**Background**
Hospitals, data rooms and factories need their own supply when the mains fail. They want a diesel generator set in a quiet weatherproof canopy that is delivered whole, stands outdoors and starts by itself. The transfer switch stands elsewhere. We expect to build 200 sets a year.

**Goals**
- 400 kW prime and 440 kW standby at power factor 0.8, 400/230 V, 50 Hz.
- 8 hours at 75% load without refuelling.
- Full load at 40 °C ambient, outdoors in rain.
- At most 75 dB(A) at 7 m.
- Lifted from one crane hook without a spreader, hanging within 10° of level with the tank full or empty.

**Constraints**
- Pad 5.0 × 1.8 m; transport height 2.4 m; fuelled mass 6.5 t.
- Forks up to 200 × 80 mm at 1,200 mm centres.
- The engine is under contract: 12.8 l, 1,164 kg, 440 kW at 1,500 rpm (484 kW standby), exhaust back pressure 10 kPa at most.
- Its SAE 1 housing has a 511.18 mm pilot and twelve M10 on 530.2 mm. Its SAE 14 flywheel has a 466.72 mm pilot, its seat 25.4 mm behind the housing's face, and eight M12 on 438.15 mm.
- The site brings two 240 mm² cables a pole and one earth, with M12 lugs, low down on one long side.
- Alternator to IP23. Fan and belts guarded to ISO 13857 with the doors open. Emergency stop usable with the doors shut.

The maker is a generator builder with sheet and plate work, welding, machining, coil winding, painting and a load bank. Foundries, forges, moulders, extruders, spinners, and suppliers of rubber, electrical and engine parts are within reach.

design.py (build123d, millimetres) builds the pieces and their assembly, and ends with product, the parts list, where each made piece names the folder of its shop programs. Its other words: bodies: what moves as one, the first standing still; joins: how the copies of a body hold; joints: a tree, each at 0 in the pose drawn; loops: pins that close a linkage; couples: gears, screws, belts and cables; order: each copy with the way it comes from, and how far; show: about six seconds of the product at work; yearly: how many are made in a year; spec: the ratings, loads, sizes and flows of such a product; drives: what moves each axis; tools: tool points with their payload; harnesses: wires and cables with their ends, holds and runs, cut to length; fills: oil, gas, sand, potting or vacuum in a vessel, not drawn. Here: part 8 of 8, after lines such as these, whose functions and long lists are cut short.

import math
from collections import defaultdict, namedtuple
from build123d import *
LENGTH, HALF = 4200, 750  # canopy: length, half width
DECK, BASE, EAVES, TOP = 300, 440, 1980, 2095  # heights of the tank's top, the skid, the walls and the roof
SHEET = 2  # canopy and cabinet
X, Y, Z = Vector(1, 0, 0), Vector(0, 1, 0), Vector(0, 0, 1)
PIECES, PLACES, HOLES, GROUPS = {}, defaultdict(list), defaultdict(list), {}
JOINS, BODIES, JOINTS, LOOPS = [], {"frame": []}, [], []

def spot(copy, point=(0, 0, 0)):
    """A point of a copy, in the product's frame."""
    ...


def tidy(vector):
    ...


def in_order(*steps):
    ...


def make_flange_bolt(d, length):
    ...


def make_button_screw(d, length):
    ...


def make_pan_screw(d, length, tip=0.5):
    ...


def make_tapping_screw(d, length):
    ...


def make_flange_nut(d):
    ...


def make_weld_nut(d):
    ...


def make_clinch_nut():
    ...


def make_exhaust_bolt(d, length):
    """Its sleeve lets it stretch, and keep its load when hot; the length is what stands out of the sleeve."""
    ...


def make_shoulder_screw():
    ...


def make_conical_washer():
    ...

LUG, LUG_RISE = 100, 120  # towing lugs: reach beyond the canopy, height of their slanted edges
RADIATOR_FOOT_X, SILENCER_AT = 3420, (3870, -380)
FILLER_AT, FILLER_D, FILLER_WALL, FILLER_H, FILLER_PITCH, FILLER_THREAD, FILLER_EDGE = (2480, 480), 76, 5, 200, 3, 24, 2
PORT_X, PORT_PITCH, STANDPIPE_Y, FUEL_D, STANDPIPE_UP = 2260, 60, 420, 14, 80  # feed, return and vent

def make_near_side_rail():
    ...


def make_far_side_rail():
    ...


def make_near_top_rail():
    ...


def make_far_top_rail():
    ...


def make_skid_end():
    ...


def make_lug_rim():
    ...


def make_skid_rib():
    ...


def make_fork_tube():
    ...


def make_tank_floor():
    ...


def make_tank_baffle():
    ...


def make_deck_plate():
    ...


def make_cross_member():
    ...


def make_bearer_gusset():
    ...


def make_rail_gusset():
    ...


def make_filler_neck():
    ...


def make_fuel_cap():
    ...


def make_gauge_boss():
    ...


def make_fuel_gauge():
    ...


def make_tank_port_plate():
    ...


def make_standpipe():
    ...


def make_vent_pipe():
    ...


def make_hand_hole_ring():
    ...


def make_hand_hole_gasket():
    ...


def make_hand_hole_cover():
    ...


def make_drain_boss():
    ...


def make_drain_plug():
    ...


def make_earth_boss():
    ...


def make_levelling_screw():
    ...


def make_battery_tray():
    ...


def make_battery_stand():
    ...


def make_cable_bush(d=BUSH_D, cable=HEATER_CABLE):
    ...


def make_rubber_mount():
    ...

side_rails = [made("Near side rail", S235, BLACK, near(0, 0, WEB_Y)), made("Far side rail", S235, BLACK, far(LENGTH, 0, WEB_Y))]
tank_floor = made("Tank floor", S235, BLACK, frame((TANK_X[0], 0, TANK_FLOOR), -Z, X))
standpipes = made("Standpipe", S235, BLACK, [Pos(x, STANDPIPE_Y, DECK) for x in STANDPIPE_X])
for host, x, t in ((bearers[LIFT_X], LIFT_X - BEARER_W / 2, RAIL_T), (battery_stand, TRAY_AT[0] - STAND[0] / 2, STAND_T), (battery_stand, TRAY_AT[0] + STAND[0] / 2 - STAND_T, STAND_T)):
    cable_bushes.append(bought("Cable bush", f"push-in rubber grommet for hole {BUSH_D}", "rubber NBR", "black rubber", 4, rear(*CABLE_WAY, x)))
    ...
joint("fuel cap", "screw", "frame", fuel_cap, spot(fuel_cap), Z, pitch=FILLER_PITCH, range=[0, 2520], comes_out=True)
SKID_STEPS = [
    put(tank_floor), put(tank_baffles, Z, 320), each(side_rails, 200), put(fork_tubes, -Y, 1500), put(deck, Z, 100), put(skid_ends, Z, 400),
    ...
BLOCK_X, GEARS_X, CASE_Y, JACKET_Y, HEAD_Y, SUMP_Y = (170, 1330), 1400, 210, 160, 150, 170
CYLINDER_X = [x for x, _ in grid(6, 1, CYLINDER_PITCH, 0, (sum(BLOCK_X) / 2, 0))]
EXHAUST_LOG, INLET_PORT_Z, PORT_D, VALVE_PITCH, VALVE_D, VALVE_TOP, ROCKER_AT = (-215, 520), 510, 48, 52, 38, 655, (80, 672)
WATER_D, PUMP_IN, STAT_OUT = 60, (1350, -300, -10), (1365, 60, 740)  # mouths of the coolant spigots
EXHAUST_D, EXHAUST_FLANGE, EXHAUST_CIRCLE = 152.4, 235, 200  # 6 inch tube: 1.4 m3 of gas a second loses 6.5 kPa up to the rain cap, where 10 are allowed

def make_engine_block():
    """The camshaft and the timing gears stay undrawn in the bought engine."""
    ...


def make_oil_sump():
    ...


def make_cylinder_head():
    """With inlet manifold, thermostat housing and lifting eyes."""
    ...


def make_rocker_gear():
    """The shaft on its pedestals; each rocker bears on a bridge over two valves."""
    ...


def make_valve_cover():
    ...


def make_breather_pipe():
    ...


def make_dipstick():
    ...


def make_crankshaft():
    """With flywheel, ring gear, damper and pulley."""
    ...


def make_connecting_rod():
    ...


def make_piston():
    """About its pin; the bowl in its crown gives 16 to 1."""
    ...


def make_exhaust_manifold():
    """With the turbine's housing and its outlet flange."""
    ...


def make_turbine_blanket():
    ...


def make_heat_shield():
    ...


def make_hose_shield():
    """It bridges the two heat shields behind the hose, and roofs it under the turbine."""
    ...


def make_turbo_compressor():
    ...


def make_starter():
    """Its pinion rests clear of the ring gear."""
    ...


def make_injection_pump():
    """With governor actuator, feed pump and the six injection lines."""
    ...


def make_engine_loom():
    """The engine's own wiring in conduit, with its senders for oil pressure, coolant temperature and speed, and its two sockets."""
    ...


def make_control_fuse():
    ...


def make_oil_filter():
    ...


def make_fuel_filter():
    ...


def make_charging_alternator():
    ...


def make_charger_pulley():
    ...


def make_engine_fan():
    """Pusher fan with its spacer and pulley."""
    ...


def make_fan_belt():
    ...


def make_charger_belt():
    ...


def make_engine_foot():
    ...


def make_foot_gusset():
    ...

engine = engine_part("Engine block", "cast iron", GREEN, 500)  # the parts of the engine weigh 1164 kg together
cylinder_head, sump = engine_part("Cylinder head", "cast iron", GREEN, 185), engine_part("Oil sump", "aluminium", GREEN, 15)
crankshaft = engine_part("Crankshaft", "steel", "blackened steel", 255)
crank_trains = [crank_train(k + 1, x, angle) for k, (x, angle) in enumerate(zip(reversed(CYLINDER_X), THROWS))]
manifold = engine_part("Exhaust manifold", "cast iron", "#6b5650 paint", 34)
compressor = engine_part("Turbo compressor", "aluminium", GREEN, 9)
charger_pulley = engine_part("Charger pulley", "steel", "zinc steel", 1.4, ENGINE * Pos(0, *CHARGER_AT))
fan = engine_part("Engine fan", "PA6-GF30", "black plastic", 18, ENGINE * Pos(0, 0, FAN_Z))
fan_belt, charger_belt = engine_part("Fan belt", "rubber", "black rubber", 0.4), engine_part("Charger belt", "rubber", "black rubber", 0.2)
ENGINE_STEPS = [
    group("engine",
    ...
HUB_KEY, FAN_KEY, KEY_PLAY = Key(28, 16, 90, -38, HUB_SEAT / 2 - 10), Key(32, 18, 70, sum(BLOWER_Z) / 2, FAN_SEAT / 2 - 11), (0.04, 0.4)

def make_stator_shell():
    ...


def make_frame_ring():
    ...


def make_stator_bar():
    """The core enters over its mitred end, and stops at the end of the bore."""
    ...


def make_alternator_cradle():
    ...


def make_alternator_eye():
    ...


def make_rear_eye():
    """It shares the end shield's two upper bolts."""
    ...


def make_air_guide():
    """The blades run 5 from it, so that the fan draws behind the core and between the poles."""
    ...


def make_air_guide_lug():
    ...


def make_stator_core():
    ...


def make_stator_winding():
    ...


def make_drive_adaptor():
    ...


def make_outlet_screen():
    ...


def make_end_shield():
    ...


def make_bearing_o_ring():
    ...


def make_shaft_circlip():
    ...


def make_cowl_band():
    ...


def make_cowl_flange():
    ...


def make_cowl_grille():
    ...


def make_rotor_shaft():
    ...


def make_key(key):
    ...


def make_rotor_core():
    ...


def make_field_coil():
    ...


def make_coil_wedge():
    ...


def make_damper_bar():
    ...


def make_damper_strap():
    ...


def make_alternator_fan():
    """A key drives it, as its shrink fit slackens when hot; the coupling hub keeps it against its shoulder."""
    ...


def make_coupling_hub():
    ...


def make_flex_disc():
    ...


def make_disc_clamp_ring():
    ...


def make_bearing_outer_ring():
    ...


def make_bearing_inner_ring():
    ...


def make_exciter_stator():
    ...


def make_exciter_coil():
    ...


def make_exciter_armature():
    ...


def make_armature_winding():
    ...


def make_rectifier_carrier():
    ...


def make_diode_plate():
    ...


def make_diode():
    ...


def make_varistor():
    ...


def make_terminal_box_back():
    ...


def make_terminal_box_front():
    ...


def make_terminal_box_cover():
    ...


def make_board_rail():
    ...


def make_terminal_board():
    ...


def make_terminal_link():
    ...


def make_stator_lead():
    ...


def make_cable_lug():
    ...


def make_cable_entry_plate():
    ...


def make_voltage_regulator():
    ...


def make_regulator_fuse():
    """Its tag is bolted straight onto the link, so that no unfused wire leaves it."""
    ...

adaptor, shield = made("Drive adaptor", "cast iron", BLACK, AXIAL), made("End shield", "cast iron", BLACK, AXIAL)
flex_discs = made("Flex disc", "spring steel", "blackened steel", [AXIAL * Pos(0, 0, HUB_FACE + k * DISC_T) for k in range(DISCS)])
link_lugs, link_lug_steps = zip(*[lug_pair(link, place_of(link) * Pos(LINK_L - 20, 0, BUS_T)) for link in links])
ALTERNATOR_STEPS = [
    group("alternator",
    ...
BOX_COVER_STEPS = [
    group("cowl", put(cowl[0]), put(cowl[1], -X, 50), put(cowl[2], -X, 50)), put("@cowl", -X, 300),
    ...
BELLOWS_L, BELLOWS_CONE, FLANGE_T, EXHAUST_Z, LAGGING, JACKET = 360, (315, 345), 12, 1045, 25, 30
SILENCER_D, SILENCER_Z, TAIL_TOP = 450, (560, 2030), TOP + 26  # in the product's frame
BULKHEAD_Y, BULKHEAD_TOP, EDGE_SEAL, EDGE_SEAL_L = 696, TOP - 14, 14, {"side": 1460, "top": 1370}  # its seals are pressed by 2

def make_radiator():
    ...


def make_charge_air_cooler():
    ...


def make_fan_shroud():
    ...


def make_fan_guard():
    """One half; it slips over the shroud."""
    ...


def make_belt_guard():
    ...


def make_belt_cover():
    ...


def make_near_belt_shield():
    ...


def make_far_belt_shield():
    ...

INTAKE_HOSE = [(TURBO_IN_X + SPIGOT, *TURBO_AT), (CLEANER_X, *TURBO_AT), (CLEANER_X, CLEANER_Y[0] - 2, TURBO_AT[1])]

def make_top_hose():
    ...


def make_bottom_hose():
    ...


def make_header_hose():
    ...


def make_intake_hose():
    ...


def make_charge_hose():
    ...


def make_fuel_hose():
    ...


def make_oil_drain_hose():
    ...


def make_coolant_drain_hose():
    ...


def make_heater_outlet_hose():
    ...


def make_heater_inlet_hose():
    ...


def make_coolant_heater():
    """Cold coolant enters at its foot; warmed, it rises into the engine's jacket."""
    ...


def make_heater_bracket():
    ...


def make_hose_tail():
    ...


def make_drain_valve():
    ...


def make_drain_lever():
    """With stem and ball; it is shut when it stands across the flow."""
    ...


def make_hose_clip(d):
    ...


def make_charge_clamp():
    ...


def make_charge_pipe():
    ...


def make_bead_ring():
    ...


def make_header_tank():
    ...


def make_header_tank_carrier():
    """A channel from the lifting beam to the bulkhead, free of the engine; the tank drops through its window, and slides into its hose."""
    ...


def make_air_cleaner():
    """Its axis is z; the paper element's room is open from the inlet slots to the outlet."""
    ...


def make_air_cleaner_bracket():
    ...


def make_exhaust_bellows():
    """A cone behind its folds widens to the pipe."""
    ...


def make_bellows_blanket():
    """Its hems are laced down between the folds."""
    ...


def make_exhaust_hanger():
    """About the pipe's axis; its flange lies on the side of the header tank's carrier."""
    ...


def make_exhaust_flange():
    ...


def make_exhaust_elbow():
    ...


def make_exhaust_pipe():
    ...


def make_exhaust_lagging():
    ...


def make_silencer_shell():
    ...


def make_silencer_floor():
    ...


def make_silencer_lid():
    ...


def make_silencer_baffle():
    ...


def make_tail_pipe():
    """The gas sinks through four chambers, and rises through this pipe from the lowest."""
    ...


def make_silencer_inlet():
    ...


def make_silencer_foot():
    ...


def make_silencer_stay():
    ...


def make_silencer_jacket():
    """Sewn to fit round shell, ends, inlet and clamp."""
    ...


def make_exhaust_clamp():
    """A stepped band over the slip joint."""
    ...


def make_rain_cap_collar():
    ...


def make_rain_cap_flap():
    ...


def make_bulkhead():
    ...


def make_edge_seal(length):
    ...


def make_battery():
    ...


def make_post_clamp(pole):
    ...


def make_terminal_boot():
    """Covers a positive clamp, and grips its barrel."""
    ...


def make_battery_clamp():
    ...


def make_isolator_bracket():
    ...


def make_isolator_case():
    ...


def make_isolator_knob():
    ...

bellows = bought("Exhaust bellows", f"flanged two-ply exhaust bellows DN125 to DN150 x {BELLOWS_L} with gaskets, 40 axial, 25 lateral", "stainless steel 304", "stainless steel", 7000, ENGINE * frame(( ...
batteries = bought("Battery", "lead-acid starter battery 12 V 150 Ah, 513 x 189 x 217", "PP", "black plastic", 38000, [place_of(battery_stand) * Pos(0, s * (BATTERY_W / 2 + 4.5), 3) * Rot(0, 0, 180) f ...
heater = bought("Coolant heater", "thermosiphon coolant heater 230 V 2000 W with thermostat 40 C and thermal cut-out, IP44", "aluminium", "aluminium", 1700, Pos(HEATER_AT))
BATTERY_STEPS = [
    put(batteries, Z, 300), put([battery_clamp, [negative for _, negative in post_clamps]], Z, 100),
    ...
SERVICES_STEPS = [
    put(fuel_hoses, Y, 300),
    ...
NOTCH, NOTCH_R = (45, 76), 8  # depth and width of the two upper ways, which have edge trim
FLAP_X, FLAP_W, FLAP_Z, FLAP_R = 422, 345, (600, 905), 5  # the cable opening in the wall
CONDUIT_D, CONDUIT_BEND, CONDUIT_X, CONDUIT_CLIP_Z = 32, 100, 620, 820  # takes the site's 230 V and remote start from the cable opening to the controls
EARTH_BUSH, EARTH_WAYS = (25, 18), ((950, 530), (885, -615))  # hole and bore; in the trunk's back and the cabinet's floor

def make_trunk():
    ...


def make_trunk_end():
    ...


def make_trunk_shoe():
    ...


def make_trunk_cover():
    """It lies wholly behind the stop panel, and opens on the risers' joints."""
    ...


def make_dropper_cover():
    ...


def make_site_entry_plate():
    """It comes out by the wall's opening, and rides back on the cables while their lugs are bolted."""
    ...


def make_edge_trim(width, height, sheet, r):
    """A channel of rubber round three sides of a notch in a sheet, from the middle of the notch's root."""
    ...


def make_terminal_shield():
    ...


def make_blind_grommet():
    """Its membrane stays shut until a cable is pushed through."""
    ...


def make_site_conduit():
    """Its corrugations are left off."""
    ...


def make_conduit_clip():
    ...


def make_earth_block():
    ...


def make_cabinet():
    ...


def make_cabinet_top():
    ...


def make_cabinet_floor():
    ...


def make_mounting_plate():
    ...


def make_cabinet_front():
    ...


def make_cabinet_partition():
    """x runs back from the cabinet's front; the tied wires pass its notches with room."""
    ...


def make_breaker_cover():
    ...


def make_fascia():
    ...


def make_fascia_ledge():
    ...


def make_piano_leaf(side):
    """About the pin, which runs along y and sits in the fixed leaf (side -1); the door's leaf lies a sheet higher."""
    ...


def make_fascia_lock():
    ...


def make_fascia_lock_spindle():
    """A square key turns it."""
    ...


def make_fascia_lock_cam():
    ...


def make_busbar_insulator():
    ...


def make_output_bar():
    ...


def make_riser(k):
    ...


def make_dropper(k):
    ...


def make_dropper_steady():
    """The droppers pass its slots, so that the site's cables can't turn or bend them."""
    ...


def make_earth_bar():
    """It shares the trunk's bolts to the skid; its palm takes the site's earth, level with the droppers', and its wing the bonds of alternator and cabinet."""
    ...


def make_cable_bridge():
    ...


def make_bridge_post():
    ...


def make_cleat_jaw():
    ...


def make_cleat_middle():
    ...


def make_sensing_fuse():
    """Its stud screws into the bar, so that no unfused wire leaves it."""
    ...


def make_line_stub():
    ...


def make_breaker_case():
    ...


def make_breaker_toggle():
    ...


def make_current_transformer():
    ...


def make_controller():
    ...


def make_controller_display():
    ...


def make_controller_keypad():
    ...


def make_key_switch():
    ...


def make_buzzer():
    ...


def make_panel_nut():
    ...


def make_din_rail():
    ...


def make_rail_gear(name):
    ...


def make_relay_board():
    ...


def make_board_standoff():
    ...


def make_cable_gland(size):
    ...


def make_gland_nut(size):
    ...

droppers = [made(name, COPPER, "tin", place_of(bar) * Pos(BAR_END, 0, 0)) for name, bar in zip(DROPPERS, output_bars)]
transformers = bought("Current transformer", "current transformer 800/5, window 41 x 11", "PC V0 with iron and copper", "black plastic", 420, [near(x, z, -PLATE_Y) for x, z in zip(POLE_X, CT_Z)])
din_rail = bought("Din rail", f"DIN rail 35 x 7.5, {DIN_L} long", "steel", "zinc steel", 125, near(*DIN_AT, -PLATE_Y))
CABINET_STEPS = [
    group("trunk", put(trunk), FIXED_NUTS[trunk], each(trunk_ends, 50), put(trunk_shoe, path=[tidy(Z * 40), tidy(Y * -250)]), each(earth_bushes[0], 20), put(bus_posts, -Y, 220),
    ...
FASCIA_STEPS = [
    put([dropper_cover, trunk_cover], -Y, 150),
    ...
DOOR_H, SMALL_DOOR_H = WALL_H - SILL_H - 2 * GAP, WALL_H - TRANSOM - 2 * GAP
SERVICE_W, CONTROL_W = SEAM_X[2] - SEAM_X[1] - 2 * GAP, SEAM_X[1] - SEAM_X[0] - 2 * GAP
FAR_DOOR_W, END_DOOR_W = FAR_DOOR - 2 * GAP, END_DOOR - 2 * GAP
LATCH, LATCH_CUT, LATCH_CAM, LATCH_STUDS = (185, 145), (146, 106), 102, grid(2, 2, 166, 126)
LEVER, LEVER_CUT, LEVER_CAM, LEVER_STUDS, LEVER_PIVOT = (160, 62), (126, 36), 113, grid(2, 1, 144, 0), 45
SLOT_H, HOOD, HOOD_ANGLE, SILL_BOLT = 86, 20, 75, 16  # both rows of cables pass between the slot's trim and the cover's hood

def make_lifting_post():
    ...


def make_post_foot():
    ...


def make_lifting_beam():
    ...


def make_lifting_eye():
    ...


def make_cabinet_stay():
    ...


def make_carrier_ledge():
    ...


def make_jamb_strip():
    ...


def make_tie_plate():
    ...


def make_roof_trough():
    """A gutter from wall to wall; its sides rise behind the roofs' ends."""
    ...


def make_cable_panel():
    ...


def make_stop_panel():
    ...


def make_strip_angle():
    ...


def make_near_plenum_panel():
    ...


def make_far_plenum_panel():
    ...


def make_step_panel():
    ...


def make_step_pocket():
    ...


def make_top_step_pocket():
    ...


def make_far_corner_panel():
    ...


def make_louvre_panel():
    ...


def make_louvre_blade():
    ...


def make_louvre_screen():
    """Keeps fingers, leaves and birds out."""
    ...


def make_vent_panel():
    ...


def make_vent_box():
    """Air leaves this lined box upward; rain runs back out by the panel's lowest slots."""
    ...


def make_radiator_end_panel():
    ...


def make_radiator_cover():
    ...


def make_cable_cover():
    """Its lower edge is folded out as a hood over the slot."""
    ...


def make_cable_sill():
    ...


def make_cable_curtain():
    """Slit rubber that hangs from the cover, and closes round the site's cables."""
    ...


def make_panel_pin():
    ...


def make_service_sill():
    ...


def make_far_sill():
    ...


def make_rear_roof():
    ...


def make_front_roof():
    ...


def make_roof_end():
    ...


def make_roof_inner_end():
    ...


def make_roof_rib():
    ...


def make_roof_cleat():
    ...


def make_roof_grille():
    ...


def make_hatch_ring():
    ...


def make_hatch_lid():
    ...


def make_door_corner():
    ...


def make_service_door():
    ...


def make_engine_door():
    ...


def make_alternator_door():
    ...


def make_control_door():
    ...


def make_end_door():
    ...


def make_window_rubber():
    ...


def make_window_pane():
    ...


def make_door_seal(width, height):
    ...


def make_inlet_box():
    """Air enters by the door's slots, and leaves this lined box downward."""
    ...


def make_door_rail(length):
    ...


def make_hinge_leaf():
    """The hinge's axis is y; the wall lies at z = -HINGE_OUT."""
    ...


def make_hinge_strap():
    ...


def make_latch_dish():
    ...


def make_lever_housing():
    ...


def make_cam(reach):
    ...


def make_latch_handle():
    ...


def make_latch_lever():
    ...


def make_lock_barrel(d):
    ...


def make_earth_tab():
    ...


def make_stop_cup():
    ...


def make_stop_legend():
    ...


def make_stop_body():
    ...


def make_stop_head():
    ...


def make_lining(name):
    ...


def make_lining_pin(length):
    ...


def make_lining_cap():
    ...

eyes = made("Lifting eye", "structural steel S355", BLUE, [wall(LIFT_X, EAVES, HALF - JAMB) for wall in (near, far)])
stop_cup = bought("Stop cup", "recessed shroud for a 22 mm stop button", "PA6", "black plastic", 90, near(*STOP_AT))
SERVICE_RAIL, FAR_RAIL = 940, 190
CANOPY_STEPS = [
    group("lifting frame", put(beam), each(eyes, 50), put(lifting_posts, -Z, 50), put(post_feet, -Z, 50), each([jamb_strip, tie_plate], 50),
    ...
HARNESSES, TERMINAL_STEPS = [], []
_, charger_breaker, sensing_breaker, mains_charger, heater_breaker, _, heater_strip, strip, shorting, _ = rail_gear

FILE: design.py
def copies(name, piece):
    return [place * piece for place in PLACES[name]]


if __name__ == "__main__":
    assembly = Compound(children=[
        *copies("Near side rail", make_near_side_rail()),  # Near side rail
        *copies("Far side rail", make_far_side_rail()),  # Far side rail
        *copies("Near top rail", make_near_top_rail()),  # Near top rail
        *copies("Far top rail", make_far_top_rail()),  # Far top rail
        *copies("Skid end", make_skid_end()),  # Skid end
        *copies("Lug rim", make_lug_rim()),  # Lug rim
        *copies("Skid rib", make_skid_rib()),  # Skid rib
        *copies("Fork tube", make_fork_tube()),  # Fork tube
        *copies("Tank floor", make_tank_floor()),  # Tank floor
        *copies("Tank baffle", make_tank_baffle()),  # Tank baffle
        *copies("Deck plate", make_deck_plate()),  # Deck plate
        *copies("Cross member", make_cross_member()),  # Cross member
        *copies("Bearer gusset", make_bearer_gusset()),  # Bearer gusset
        *copies("Rail gusset", make_rail_gusset()),  # Rail gusset
        *copies("Hand hole ring", make_hand_hole_ring()),  # Hand hole ring
        *copies("Hand hole gasket", make_hand_hole_gasket()),  # Hand hole gasket
        *copies("Hand hole cover", make_hand_hole_cover()),  # Hand hole cover
        *copies("Filler neck", make_filler_neck()),  # Filler neck
        *copies("Fuel cap", make_fuel_cap()),  # Fuel cap
        *copies("Gauge boss", make_gauge_boss()),  # Gauge boss
        *copies("Fuel gauge", make_fuel_gauge()),  # Fuel gauge
        *copies("Standpipe", make_standpipe()),  # Standpipe
        *copies("Vent pipe", make_vent_pipe()),  # Vent pipe
        *copies("Tank port plate", make_tank_port_plate()),  # Tank port plate
        *copies("Drain boss", make_drain_boss()),  # Drain boss
        *copies("Drain plug", make_drain_plug()),  # Drain plug
        *copies("Earth boss", make_earth_boss()),  # Earth boss
        *copies("Flange bolt M12x16", make_flange_bolt(12, 16)),  # Flange bolt M12x16
        *copies("Flange bolt M12x25", make_flange_bolt(12, 25)),  # Flange bolt M12x25
        *copies("Battery stand", make_battery_stand()),  # Battery stand
        *copies("Battery tray", make_battery_tray()),  # Battery tray
        *copies("Cable bush", make_cable_bush()),  # Cable bush
        *copies("Weld nut M20", make_weld_nut(20)),  # Weld nut M20
        *copies("Levelling screw", make_levelling_screw()),  # Levelling screw
        *copies("Rubber mount", make_rubber_mount()),  # Rubber mount
        *copies("Flange bolt M12x30", make_flange_bolt(12, 30)),  # Flange bolt M12x30
        *copies("Weld nut M12", make_weld_nut(12)),  # Weld nut M12
        *copies("Engine block", make_engine_block()),  # Engine block
        *copies("Oil sump", make_oil_sump()),  # Oil sump
        *copies("Cylinder head", make_cylinder_head()),  # Cylinder head
        *copies("Rocker gear", make_rocker_gear()),  # Rocker gear
        *copies("Crankshaft", make_crankshaft()),  # Crankshaft
        *copies("Connecting rod", make_connecting_rod()),  # Connecting rod
        *copies("Piston", make_piston()),  # Piston
        *copies("Valve cover", make_valve_cover()),  # Valve cover
        *copies("Exhaust manifold", make_exhaust_manifold()),  # Exhaust manifold
        *copies("Turbine blanket", make_turbine_blanket()),  # Turbine blanket
        *copies("Heat shield", make_heat_shield()),  # Heat shield
        *copies("Hose shield", make_hose_shield()),  # Hose shield
        *copies("Turbo compressor", make_turbo_compressor()),  # Turbo compressor
        *copies("Starter", make_starter()),  # Starter
        *copies("Injection pump", make_injection_pump()),  # Injection pump
        *copies("Engine loom", make_engine_loom()),  # Engine loom
        *copies("Control fuse", make_control_fuse()),  # Control fuse
        *copies("Breather pipe", make_breather_pipe()),  # Breather pipe
        *copies("Dipstick", make_dipstick()),  # Dipstick
        *copies("Charging alternator", make_charging_alternator()),  # Charging alternator
        *copies("Charger pulley", make_charger_pulley()),  # Charger pulley
        *copies("Engine fan", make_engine_fan()),  # Engine fan
        *copies("Oil filter", make_oil_filter()),  # Oil filter
        *copies("Fuel filter", make_fuel_filter()),  # Fuel filter
        *copies("Fan belt", make_fan_belt()),  # Fan belt
        *copies("Charger belt", make_charger_belt()),  # Charger belt
        *copies("Engine foot", make_engine_foot()),  # Engine foot
        *copies("Foot gusset", make_foot_gusset()),  # Foot gusset
        *copies("Flange bolt M16x40", make_flange_bolt(16, 40)),  # Flange bolt M16x40
        *copies("Stator shell", make_stator_shell()),  # Stator shell
        *copies("Frame ring", make_frame_ring()),  # Frame ring
        *copies("Alternator cradle", make_alternator_cradle()),  # Alternator cradle
        *copies("Alternator eye", make_alternator_eye()),  # Alternator eye
        *copies("Rear eye", make_rear_eye()),  # Rear eye
        *copies("Air guide", make_air_guide()),  # Air guide
        *copies("Air guide lug", make_air_guide_lug()),  # Air guide lug
        *copies("Stator core", make_stator_core()),  # Stator core
        *copies("Stator winding", make_stator_winding()),  # Stator winding
        *copies("Stator bar", make_stator_bar()),  # Stator bar
        *copies("Drive adaptor", make_drive_adaptor()),  # Drive adaptor
        *copies("End shield", make_end_shield()),  # End shield
        *copies("Outlet screen", make_outlet_screen()),  # Outlet screen
        *copies("Cowl flange", make_cowl_flange()),  # Cowl flange
        *copies("Cowl band", make_cowl_band()),  # Cowl band
        *copies("Cowl grille", make_cowl_grille()),  # Cowl grille
        *copies("Rotor shaft", make_rotor_shaft()),  # Rotor shaft
        *copies("Rotor core", make_rotor_core()),  # Rotor core
        *copies("Hub key", make_key(HUB_KEY)),  # Hub key
        *copies("Fan key", make_key(FAN_KEY)),  # Fan key
        *copies("Field coil", make_field_coil()),  # Field coil
        *copies("Coil wedge", make_coil_wedge()),  # Coil wedge
        *copies("Damper bar", make_damper_bar()),  # Damper bar
        *copies("Damper strap", make_damper_strap()),  # Damper strap
        *copies("Alternator fan", make_alternator_fan()),  # Alternator fan
        *copies("Coupling hub", make_coupling_hub()),  # Coupling hub
        *copies("Flex disc", make_flex_disc()),  # Flex disc
        *copies("Disc clamp ring", make_disc_clamp_ring()),  # Disc clamp ring
        *copies("Bearing outer ring", make_bearing_outer_ring()),  # Bearing outer ring
        *copies("Bearing inner ring", make_bearing_inner_ring()),  # Bearing inner ring
        *copies("Shaft circlip", make_shaft_circlip()),  # Shaft circlip
        *copies("Bearing O-ring", make_bearing_o_ring()),  # Bearing O-ring
        *copies("Exciter stator", make_exciter_stator()),  # Exciter stator
        *copies("Exciter coil", make_exciter_coil()),  # Exciter coil
        *copies("Exciter armature", make_exciter_armature()),  # Exciter armature
        *copies("Armature winding", make_armature_winding()),  # Armature winding
        *copies("Rectifier carrier", make_rectifier_carrier()),  # Rectifier carrier
        *copies("Diode plate", make_diode_plate()),  # Diode plate
        *copies("Cathode diode", make_diode()),  # Cathode diode
        *copies("Anode diode", make_diode()),  # Anode diode
        *copies("Varistor", make_varistor()),  # Varistor
        *copies("Terminal box back", make_terminal_box_back()),  # Terminal box back
        *copies("Terminal box front", make_terminal_box_front()),  # Terminal box front
        *copies("Terminal box cover", make_terminal_box_cover()),  # Terminal box cover
        *copies("Board rail", make_board_rail()),  # Board rail
        *copies("Terminal board", make_terminal_board()),  # Terminal board
        *copies("Terminal link", make_terminal_link()),  # Terminal link
        *copies("Stator lead", make_stator_lead()),  # Stator lead
        *copies("Cable lug", make_cable_lug()),  # Cable lug
        *copies("Conical washer", make_conical_washer()),  # Conical washer
        *copies("Flange bolt M12x50", make_flange_bolt(12, 50)),  # Flange bolt M12x50
        *copies("Flange nut M12", make_flange_nut(12)),  # Flange nut M12
        *copies("Cable entry plate", make_cable_entry_plate()),  # Cable entry plate
        *copies("Tapping screw 6.3x16", make_tapping_screw(6.3, 16)),  # Tapping screw 6.3x16
        *copies("Voltage regulator", make_voltage_regulator()),  # Voltage regulator
        *copies("Regulator fuse", make_regulator_fuse()),  # Regulator fuse
        *copies("Flange bolt M12x40", make_flange_bolt(12, 40)),  # Flange bolt M12x40
        *copies("Flange bolt M12x80", make_flange_bolt(12, 80)),  # Flange bolt M12x80
        *copies("Flange bolt M6x30", make_flange_bolt(6, 30)),  # Flange bolt M6x30
        *copies("Flange nut M6", make_flange_nut(6)),  # Flange nut M6
        *copies("Flange bolt M10x30", make_flange_bolt(10, 30)),  # Flange bolt M10x30
        *copies("Tapping screw 4.8x13", make_tapping_screw(4.8, 13)),  # Tapping screw 4.8x13
        *copies("Flange bolt M12x60", make_flange_bolt(12, 60)),  # Flange bolt M12x60
        *copies("Flange bolt M8x40", make_flange_bolt(8, 40)),  # Flange bolt M8x40
        *copies("Flange nut M8", make_flange_nut(8)),  # Flange nut M8
        *copies("Flange bolt M10x40", make_flange_bolt(10, 40)),  # Flange bolt M10x40
        *copies("Flange bolt M8x16", make_flange_bolt(8, 16)),  # Flange bolt M8x16
        *copies("Flange bolt M6x12", make_flange_bolt(6, 12)),  # Flange bolt M6x12
        *copies("Radiator", make_radiator()),  # Radiator
        *copies("Charge air cooler", make_charge_air_cooler()),  # Charge air cooler
        *copies("Fan shroud", make_fan_shroud()),  # Fan shroud
        *copies("Fan guard", make_fan_guard()),  # Fan guard
        *copies("Belt guard", make_belt_guard()),  # Belt guard
        *copies("Belt cover", make_belt_cover()),  # Belt cover
        *copies("Near belt shield", make_near_belt_shield()),  # Near belt shield
        *copies("Far belt shield", make_far_belt_shield()),  # Far belt shield
        *copies("Charge pipe", make_charge_pipe()),  # Charge pipe
        *copies("Bead ring", make_bead_ring()),  # Bead ring
        *copies("Header tank", make_header_tank()),  # Header tank
        *copies("Header tank carrier", make_header_tank_carrier()),  # Header tank carrier
        *copies("Air cleaner", make_air_cleaner()),  # Air cleaner
        *copies("Air cleaner bracket", make_air_cleaner_bracket()),  # Air cleaner bracket
        *copies("Exhaust bellows", make_exhaust_bellows()),  # Exhaust bellows
        *copies("Bellows blanket", make_bellows_blanket()),  # Bellows blanket
        *copies("Exhaust flange", make_exhaust_flange()),  # Exhaust flange
        *copies("Exhaust bolt M10", make_exhaust_bolt(10, 25)),  # Exhaust bolt M10
        *copies("Exhaust pipe", make_exhaust_pipe()),  # Exhaust pipe
        *copies("Exhaust elbow", make_exhaust_elbow()),  # Exhaust elbow
        *copies("Exhaust hanger", make_exhaust_hanger()),  # Exhaust hanger
        *copies("Exhaust lagging", make_exhaust_lagging()),  # Exhaust lagging
        *copies("Silencer shell", make_silencer_shell()),  # Silencer shell
        *copies("Silencer floor", make_silencer_floor()),  # Silencer floor
        *copies("Silencer lid", make_silencer_lid()),  # Silencer lid
        *copies("Silencer baffle", make_silencer_baffle()),  # Silencer baffle
        *copies("Tail pipe", make_tail_pipe()),  # Tail pipe
        *copies("Silencer inlet", make_silencer_inlet()),  # Silencer inlet
        *copies("Silencer foot", make_silencer_foot()),  # Silencer foot
        *copies("Silencer stay", make_silencer_stay()),  # Silencer stay
        *copies("Silencer jacket", make_silencer_jacket()),  # Silencer jacket
        *copies("Shoulder screw M8", make_shoulder_screw()),  # Shoulder screw M8
        *copies("Exhaust clamp", make_exhaust_clamp()),  # Exhaust clamp
        *copies("Rain cap collar", make_rain_cap_collar()),  # Rain cap collar
        *copies("Rain cap flap", make_rain_cap_flap()),  # Rain cap flap
        *copies("Bulkhead", make_bulkhead()),  # Bulkhead
        *copies("Bulkhead top seal", make_edge_seal(EDGE_SEAL_L["top"])),  # Bulkhead top seal
        *copies("Bulkhead side seal", make_edge_seal(EDGE_SEAL_L["side"])),  # Bulkhead side seal
        *copies("Battery", make_battery()),  # Battery
        *copies("Positive clamp", make_post_clamp("Positive")),  # Positive clamp
        *copies("Negative clamp", make_post_clamp("Negative")),  # Negative clamp
        *copies("Terminal boot", make_terminal_boot()),  # Terminal boot
        *copies("Battery clamp", make_battery_clamp()),  # Battery clamp
        *copies("Isolator bracket", make_isolator_bracket()),  # Isolator bracket
        *copies("Isolator case", make_isolator_case()),  # Isolator case
        *copies("Isolator knob", make_isolator_knob()),  # Isolator knob
        *copies("Drain valve", make_drain_valve()),  # Drain valve
        *copies("Drain lever", make_drain_lever()),  # Drain lever
        *copies("Hose tail", make_hose_tail()),  # Hose tail
        *copies("Oil drain hose", make_oil_drain_hose()),  # Oil drain hose
        *copies("Coolant drain hose", make_coolant_drain_hose()),  # Coolant drain hose
        *copies("Top hose", make_top_hose()),  # Top hose
        *copies("Hose clip 70", make_hose_clip(70)),  # Hose clip 70
        *copies("Bottom hose", make_bottom_hose()),  # Bottom hose
        *copies("Header hose", make_header_hose()),  # Header hose
        *copies("Coolant heater", make_coolant_heater()),  # Coolant heater
        *copies("Heater bracket", make_heater_bracket()),  # Heater bracket
        *copies("Heater inlet hose", make_heater_inlet_hose()),  # Heater inlet hose
        *copies("Heater outlet hose", make_heater_outlet_hose()),  # Heater outlet hose
        *copies("Hose clip 30", make_hose_clip(30)),  # Hose clip 30
        *copies("Intake hose", make_intake_hose()),  # Intake hose
        *copies("Hose clip 135", make_hose_clip(135)),  # Hose clip 135
        *copies("Fuel hose", make_fuel_hose()),  # Fuel hose
        *copies("Hose clip 24", make_hose_clip(24)),  # Hose clip 24
        *copies("Charge hose", make_charge_hose()),  # Charge hose
        *copies("Hose clip 110", make_charge_clamp()),  # Hose clip 110
        *copies("Hose clip 202", make_hose_clip(EXHAUST_D + 2 * LAGGING)),  # Hose clip 202
        *copies("Hose clip 510", make_hose_clip(SILENCER_D + 2 * JACKET)),  # Hose clip 510
        *copies("Flange bolt M8x220", make_flange_bolt(8, 220)),  # Flange bolt M8x220
        *copies("Clinch nut M8", make_clinch_nut()),  # Clinch nut M8
        *copies("Flange bolt M10x25", make_flange_bolt(10, 25)),  # Flange bolt M10x25
        *copies("Trunk", make_trunk()),  # Trunk
        *copies("Trunk end", make_trunk_end()),  # Trunk end
        *copies("Trunk cover", make_trunk_cover()),  # Trunk cover
        *copies("Trunk shoe", make_trunk_shoe()),  # Trunk shoe
        *copies("Dropper cover", make_dropper_cover()),  # Dropper cover
        *copies("Site entry plate", make_site_entry_plate()),  # Site entry plate
        *copies("Cabinet", make_cabinet()),  # Cabinet
        *copies("Cabinet floor", make_cabinet_floor()),  # Cabinet floor
        *copies("Cabinet top", make_cabinet_top()),  # Cabinet top
        *copies("Mounting plate", make_mounting_plate()),  # Mounting plate
        *copies("Fascia", make_fascia()),  # Fascia
        *copies("Piano hinge fixed leaf", make_piano_leaf(-1)),  # Piano hinge fixed leaf
        *copies("Piano hinge door leaf", make_piano_leaf(1)),  # Piano hinge door leaf
        *copies("Fascia earth tab", make_earth_tab()),  # Fascia earth tab
        *copies("Cabinet front", make_cabinet_front()),  # Cabinet front
        *copies("Cabinet partition", make_cabinet_partition()),  # Cabinet partition
        *copies("Notch trim", make_edge_trim(NOTCH[1], NOTCH[0] - 3, SHEET, NOTCH_R)),  # Notch trim
        *copies("Breaker cover", make_breaker_cover()),  # Breaker cover
        *copies("Fascia ledge", make_fascia_ledge()),  # Fascia ledge
        *copies("Fascia lock", make_fascia_lock()),  # Fascia lock
        *copies("Fascia lock spindle", make_fascia_lock_spindle()),  # Fascia lock spindle
        *copies("Fascia lock cam", make_fascia_lock_cam()),  # Fascia lock cam
        *copies("Output bar", make_output_bar()),  # Output bar
        *copies("Busbar insulator", make_busbar_insulator()),  # Busbar insulator
        *copies("Riser L1", make_riser(0)),  # Riser L1
        *copies("Riser L2", make_riser(1)),  # Riser L2
        *copies("Riser L3", make_riser(2)),  # Riser L3
        *copies("Riser N", make_riser(3)),  # Riser N
        *copies("Dropper L1", make_dropper(0)),  # Dropper L1
        *copies("Dropper L2", make_dropper(1)),  # Dropper L2
        *copies("Dropper L3", make_dropper(2)),  # Dropper L3
        *copies("Dropper N", make_dropper(3)),  # Dropper N
        *copies("Dropper steady", make_dropper_steady()),  # Dropper steady
        *copies("Terminal shield", make_terminal_shield()),  # Terminal shield
        *copies("Blind grommet", make_blind_grommet()),  # Blind grommet
        *copies("Site conduit", make_site_conduit()),  # Site conduit
        *copies("Conduit clip", make_conduit_clip()),  # Conduit clip
        *copies("Gland nut M32", make_gland_nut(CONDUIT_D)),  # Gland nut M32
        *copies("Line stub", make_line_stub()),  # Line stub
        *copies("Sensing fuse", make_sensing_fuse()),  # Sensing fuse
        *copies("Earth bar", make_earth_bar()),  # Earth bar
        *copies("Earth block", make_earth_block()),  # Earth block
        *copies("Earth bush", make_cable_bush(*EARTH_BUSH)),  # Earth bush
        *copies("Cleat middle", make_cleat_middle()),  # Cleat middle
        *copies("Cleat jaw", make_cleat_jaw()),  # Cleat jaw
        *copies("Cable bridge", make_cable_bridge()),  # Cable bridge
        *copies("Bridge post", make_bridge_post()),  # Bridge post
        *copies("Breaker case", make_breaker_case()),  # Breaker case
        *copies("Breaker toggle", make_breaker_toggle()),  # Breaker toggle
        *copies("Current transformer", make_current_transformer()),  # Current transformer
        *copies("Controller", make_controller()),  # Controller
        *copies("Controller display", make_controller_display()),  # Controller display
        *copies("Controller keypad", make_controller_keypad()),  # Controller keypad
        *copies("Key switch", make_key_switch()),  # Key switch
        *copies("Buzzer", make_buzzer()),  # Buzzer
        *copies("Panel nut", make_panel_nut()),  # Panel nut
        *copies("Din rail", make_din_rail()),  # Din rail
        *copies("Rail end stop", make_rail_gear("Rail end stop")),  # Rail end stop
        *copies("Battery charger", make_rail_gear("Battery charger")),  # Battery charger
        *copies("Charger breaker", make_rail_gear("Charger breaker")),  # Charger breaker
        *copies("Sensing breaker", make_rail_gear("Sensing breaker")),  # Sensing breaker
        *copies("Terminal strip", make_rail_gear("Terminal strip")),  # Terminal strip
        *copies("Shorting terminals", make_rail_gear("Shorting terminals")),  # Shorting terminals
        *copies("Heater breaker", make_rail_gear("Heater breaker")),  # Heater breaker
        *copies("Heater terminals", make_rail_gear("Heater terminals")),  # Heater terminals
        *copies("Relay board", make_relay_board()),  # Relay board
        *copies("Board standoff", make_board_standoff()),  # Board standoff
        *copies("Pan screw M3x6", make_pan_screw(3, 6)),  # Pan screw M3x6
        *copies("Cable gland M20", make_cable_gland(20)),  # Cable gland M20
        *copies("Gland nut M20", make_gland_nut(20)),  # Gland nut M20
        *copies("Cable gland M16", make_cable_gland(16)),  # Cable gland M16
        *copies("Gland nut M16", make_gland_nut(16)),  # Gland nut M16
        *copies("Flange bolt M10x16", make_flange_bolt(10, 16)),  # Flange bolt M10x16
        *copies("Tapping screw 6.3x45", make_tapping_screw(6.3, 45)),  # Tapping screw 6.3x45
        *copies("Flange bolt M8x20", make_flange_bolt(8, 20)),  # Flange bolt M8x20
        *copies("Flange bolt M8x110", make_flange_bolt(8, 110)),  # Flange bolt M8x110
        *copies("Pan screw M5x10", make_pan_screw(5, 10)),  # Pan screw M5x10
        *copies("Lifting post", make_lifting_post()),  # Lifting post
        *copies("Post foot", make_post_foot()),  # Post foot
        *copies("Lifting beam", make_lifting_beam()),  # Lifting beam
        *copies("Lifting eye", make_lifting_eye()),  # Lifting eye
        *copies("Jamb strip", make_jamb_strip()),  # Jamb strip
        *copies("Tie plate", make_tie_plate()),  # Tie plate
        *copies("Cabinet stay", make_cabinet_stay()),  # Cabinet stay
        *copies("Carrier ledge", make_carrier_ledge()),  # Carrier ledge
        *copies("Roof trough", make_roof_trough()),  # Roof trough
        *copies("Cable panel", make_cable_panel()),  # Cable panel
        *copies("Stop panel", make_stop_panel()),  # Stop panel
        *copies("Near plenum panel", make_near_plenum_panel()),  # Near plenum panel
        *copies("Far corner panel", make_far_corner_panel()),  # Far corner panel
        *copies("Step panel", make_step_panel()),  # Step panel
        *copies("Far plenum panel", make_far_plenum_panel()),  # Far plenum panel
        *copies("Louvre panel", make_louvre_panel()),  # Louvre panel
        *copies("Vent panel", make_vent_panel()),  # Vent panel
        *copies("Vent box", make_vent_box()),  # Vent box
        *copies("Vent box lining", make_lining("Vent box lining")),  # Vent box lining
        *copies("Radiator end panel", make_radiator_end_panel()),  # Radiator end panel
        *copies("Radiator cover", make_radiator_cover()),  # Radiator cover
        *copies("Louvre blade", make_louvre_blade()),  # Louvre blade
        *copies("Louvre screen", make_louvre_screen()),  # Louvre screen
        *copies("Strip angle", make_strip_angle()),  # Strip angle
        *copies("Step pocket", make_step_pocket()),  # Step pocket
        *copies("Top step pocket", make_top_step_pocket()),  # Top step pocket
        *copies("Cable cover", make_cable_cover()),  # Cable cover
        *copies("Cable sill", make_cable_sill()),  # Cable sill
        *copies("Cable curtain", make_cable_curtain()),  # Cable curtain
        *copies("Slot trim", make_edge_trim(FLAP_W, SLOT_H - 4, 2 * SHEET, FLAP_R)),  # Slot trim
        *copies("Panel pin", make_panel_pin()),  # Panel pin
        *copies("Service sill", make_service_sill()),  # Service sill
        *copies("Far sill", make_far_sill()),  # Far sill
        *copies("Rear roof", make_rear_roof()),  # Rear roof
        *copies("Front roof", make_front_roof()),  # Front roof
        *copies("Roof end", make_roof_end()),  # Roof end
        *copies("Roof inner end", make_roof_inner_end()),  # Roof inner end
        *copies("Roof rib", make_roof_rib()),  # Roof rib
        *copies("Roof cleat", make_roof_cleat()),  # Roof cleat
        *copies("Roof grille", make_roof_grille()),  # Roof grille
        *copies("Hatch ring", make_hatch_ring()),  # Hatch ring
        *copies("Hatch lid", make_hatch_lid()),  # Hatch lid
        *copies("Stop cup", make_stop_cup()),  # Stop cup
        *copies("Stop legend", make_stop_legend()),  # Stop legend
        *copies("Stop body", make_stop_body()),  # Stop body
        *copies("Stop head", make_stop_head()),  # Stop head
        *copies("Cable lining", make_lining("Cable lining")),  # Cable lining
        *copies("Stop lining", make_lining("Stop lining")),  # Stop lining
        *copies("Near plenum lining", make_lining("Near plenum lining")),  # Near plenum lining
        *copies("Far plenum lining", make_lining("Far plenum lining")),  # Far plenum lining
        *copies("Far corner lining", make_lining("Far corner lining")),  # Far corner lining
        *copies("Radiator cover lining", make_lining("Radiator cover lining")),  # Radiator cover lining
        *copies("Rear roof lining", make_lining("Rear roof lining")),  # Rear roof lining
        *copies("Front roof lining", make_lining("Front roof lining")),  # Front roof lining
        *copies("Radiator roof lining", make_lining("Radiator roof lining")),  # Radiator roof lining
        *copies("Radiator end lining", make_lining("Radiator end lining")),  # Radiator end lining
        *copies("Service door", make_service_door()),  # Service door
        *copies("Door corner", make_door_corner()),  # Door corner
        *copies("Service door lining", make_lining("Service door lining")),  # Service door lining
        *copies("Service door rail", make_door_rail(SERVICE_RAIL)),  # Service door rail
        *copies("Service door seal", make_door_seal(SERVICE_W, DOOR_H)),  # Service door seal
        *copies("Latch dish", make_latch_dish()),  # Latch dish
        *copies("Latch handle", make_latch_handle()),  # Latch handle
        *copies("Latch barrel", make_lock_barrel(30)),  # Latch barrel
        *copies("Latch cam", make_cam(LATCH_CAM)),  # Latch cam
        *copies("Flange nut M5", make_flange_nut(5)),  # Flange nut M5
        *copies("Hinge leaf", make_hinge_leaf()),  # Hinge leaf
        *copies("Hinge strap", make_hinge_strap()),  # Hinge strap
        *copies("Earth tab", make_earth_tab()),  # Earth tab
        *copies("Flange bolt M6x8", make_flange_bolt(6, 8)),  # Flange bolt M6x8
        *copies("Button screw M8x20", make_button_screw(8, 20)),  # Button screw M8x20
        *copies("Alternator door", make_alternator_door()),  # Alternator door
        *copies("Inlet box", make_inlet_box()),  # Inlet box
        *copies("Far door rail", make_door_rail(FAR_RAIL)),  # Far door rail
        *copies("Lower door lining", make_lining("Lower door lining")),  # Lower door lining
        *copies("Upper door lining", make_lining("Upper door lining")),  # Upper door lining
        *copies("Inlet box lining", make_lining("Inlet box lining")),  # Inlet box lining
        *copies("Lining pin 40", make_lining_pin(40)),  # Lining pin 40
        *copies("Lining cap", make_lining_cap()),  # Lining cap
        *copies("Lining pin 20", make_lining_pin(20)),  # Lining pin 20
        *copies("Alternator door seal", make_door_seal(FAR_DOOR_W, DOOR_H)),  # Alternator door seal
        *copies("Engine door", make_engine_door()),  # Engine door
        *copies("Engine door seal", make_door_seal(FAR_DOOR_W, DOOR_H)),  # Engine door seal
        *copies("Control door", make_control_door()),  # Control door
        *copies("Window rubber", make_window_rubber()),  # Window rubber
        *copies("Window pane", make_window_pane()),  # Window pane
        *copies("Control door seal", make_door_seal(CONTROL_W, SMALL_DOOR_H)),  # Control door seal
        *copies("Lever housing", make_lever_housing()),  # Lever housing
        *copies("Latch lever", make_latch_lever()),  # Latch lever
        *copies("Lever barrel", make_lock_barrel(22)),  # Lever barrel
        *copies("Lever cam", make_cam(LEVER_CAM)),  # Lever cam
        *copies("End door", make_end_door()),  # End door
        *copies("End door lining", make_lining("End door lining")),  # End door lining
        *copies("End door seal", make_door_seal(END_DOOR_W, SMALL_DOOR_H)),  # End door seal
        *copies("Button screw M6x16", make_button_screw(6, 16)),  # Button screw M6x16
        *copies("Flange bolt M6x16", make_flange_bolt(6, 16)),  # Flange bolt M6x16
    ])

product = {
    "name": "Silent canopy diesel generator set, 400 kW",
    "yearly": 200,
    "pieces": PIECES,
    "bodies": BODIES,
    "joins": JOINS,
    "joints": JOINTS,
    "loops": LOOPS,
    "couples": [{"follows": "fan", "drive": "crankshaft", "between": [fan, crankshaft], "belt": fan_belt},
                {"follows": "charger", "drive": "fan", "between": [charger_pulley, fan], "belt": charger_belt}],
    "drives": [{"joint": "crankshaft", "by": [engine, crankshaft], "rated": 2800, "peak": 3080, "speed": 9000, "brake": False}],
    "tools": [],
    "harnesses": HARNESSES,
    "fills": [{"in": tank_floor, "of": "diesel oil", "litres": 920}],
    "order": in_order(SKID_STEPS, BATTERY_STEPS, ENGINE_STEPS, ALTERNATOR_STEPS, SERVICES_STEPS, CABINET_STEPS, TERMINAL_STEPS, FASCIA_STEPS, BOX_COVER_STEPS, CANOPY_STEPS),
    "show": [{"move": {"service latch": 90, "control latch": 90, "engine latch": 90, "alternator latch": 90, "end latch": 90}, "seconds": 0.5},
             {"move": {"service door": 150, "control door": 120, "engine door": 170, "alternator door": 160, "end door": 90}, "seconds": 1.5},
             {"move": {"crankshaft": 120, "rain cap": 70}, "seconds": 1},
             {"move": {"crankshaft": 360, "breaker": 44}, "seconds": 1, "steady": True},
             {"move": {"crankshaft": 840}, "seconds": 2, "steady": True}],
    "spec": {
        "size": [LENGTH + 2 * LUG, 2 * HALF, TOP + 35],
        "grams": 5600000,
        "volts": 400, "amps": 722, "hz": 50, "watts": 400000, "ka": 6, "bil_kv": 6, "watts_lost": 24000, "cooling": "IC01", "ip": "IP23", "run_hours": 8,
        "hot": {manifold: 550, heater: 60},
        "loads": [{"joint": "crankshaft", "newton_metres": 2800}],
        "swap": {"pull": tidy(Z), "grip": eyes[0], "release": "the bolts of the site's cable lugs", "live": False, "tools": True},
        "flows": [{"of": "exhaust gas", "bar": 0.1, "in": tidy(spot(bellows, (0, 0, 20))), "out": (*SILENCER_AT, TAIL_TOP - 20), "bore": 70},
                  {"of": "air", "bar": 2, "in": tidy(spot(compressor, INTAKE_HOSE[0])), "out": tidy(spot(cylinder_head, (CYLINDER_X[0], HEAD_Y, INLET_PORT_Z))), "bore": 4},
                  {"of": "water", "bar": 0.7, "in": tidy(spot(engine, PUMP_IN)), "out": tidy(spot(engine, STAT_OUT)), "bore": 10},
                  {"of": "diesel oil", "bar": 0, "in": (*FILLER_AT, DECK + FILLER_H - 20), "out": tidy(spot(standpipes[0], (0, 0, STANDPIPE_UP - 5))), "bore": 8}],
        "mates": [[engine, "SAE housing 1", tidy(spot(engine)), (-1, 0, 0)], [adaptor, "SAE adaptor 1", tidy(spot(engine)), (1, 0, 0)],
                  [crankshaft, "SAE flywheel 14"], [flex_discs[-1], "SAE disc 14"], [droppers[0], "bar end 40"], [din_rail, "DIN rail"],
                  [charger_breaker, "DIN foot"], [transformers[0], "CT window 40"], [link_lugs[0][0], "lug M12"], [batteries[0], "battery post +"], [stop_cup, "22 mm hole"]],
    },
}
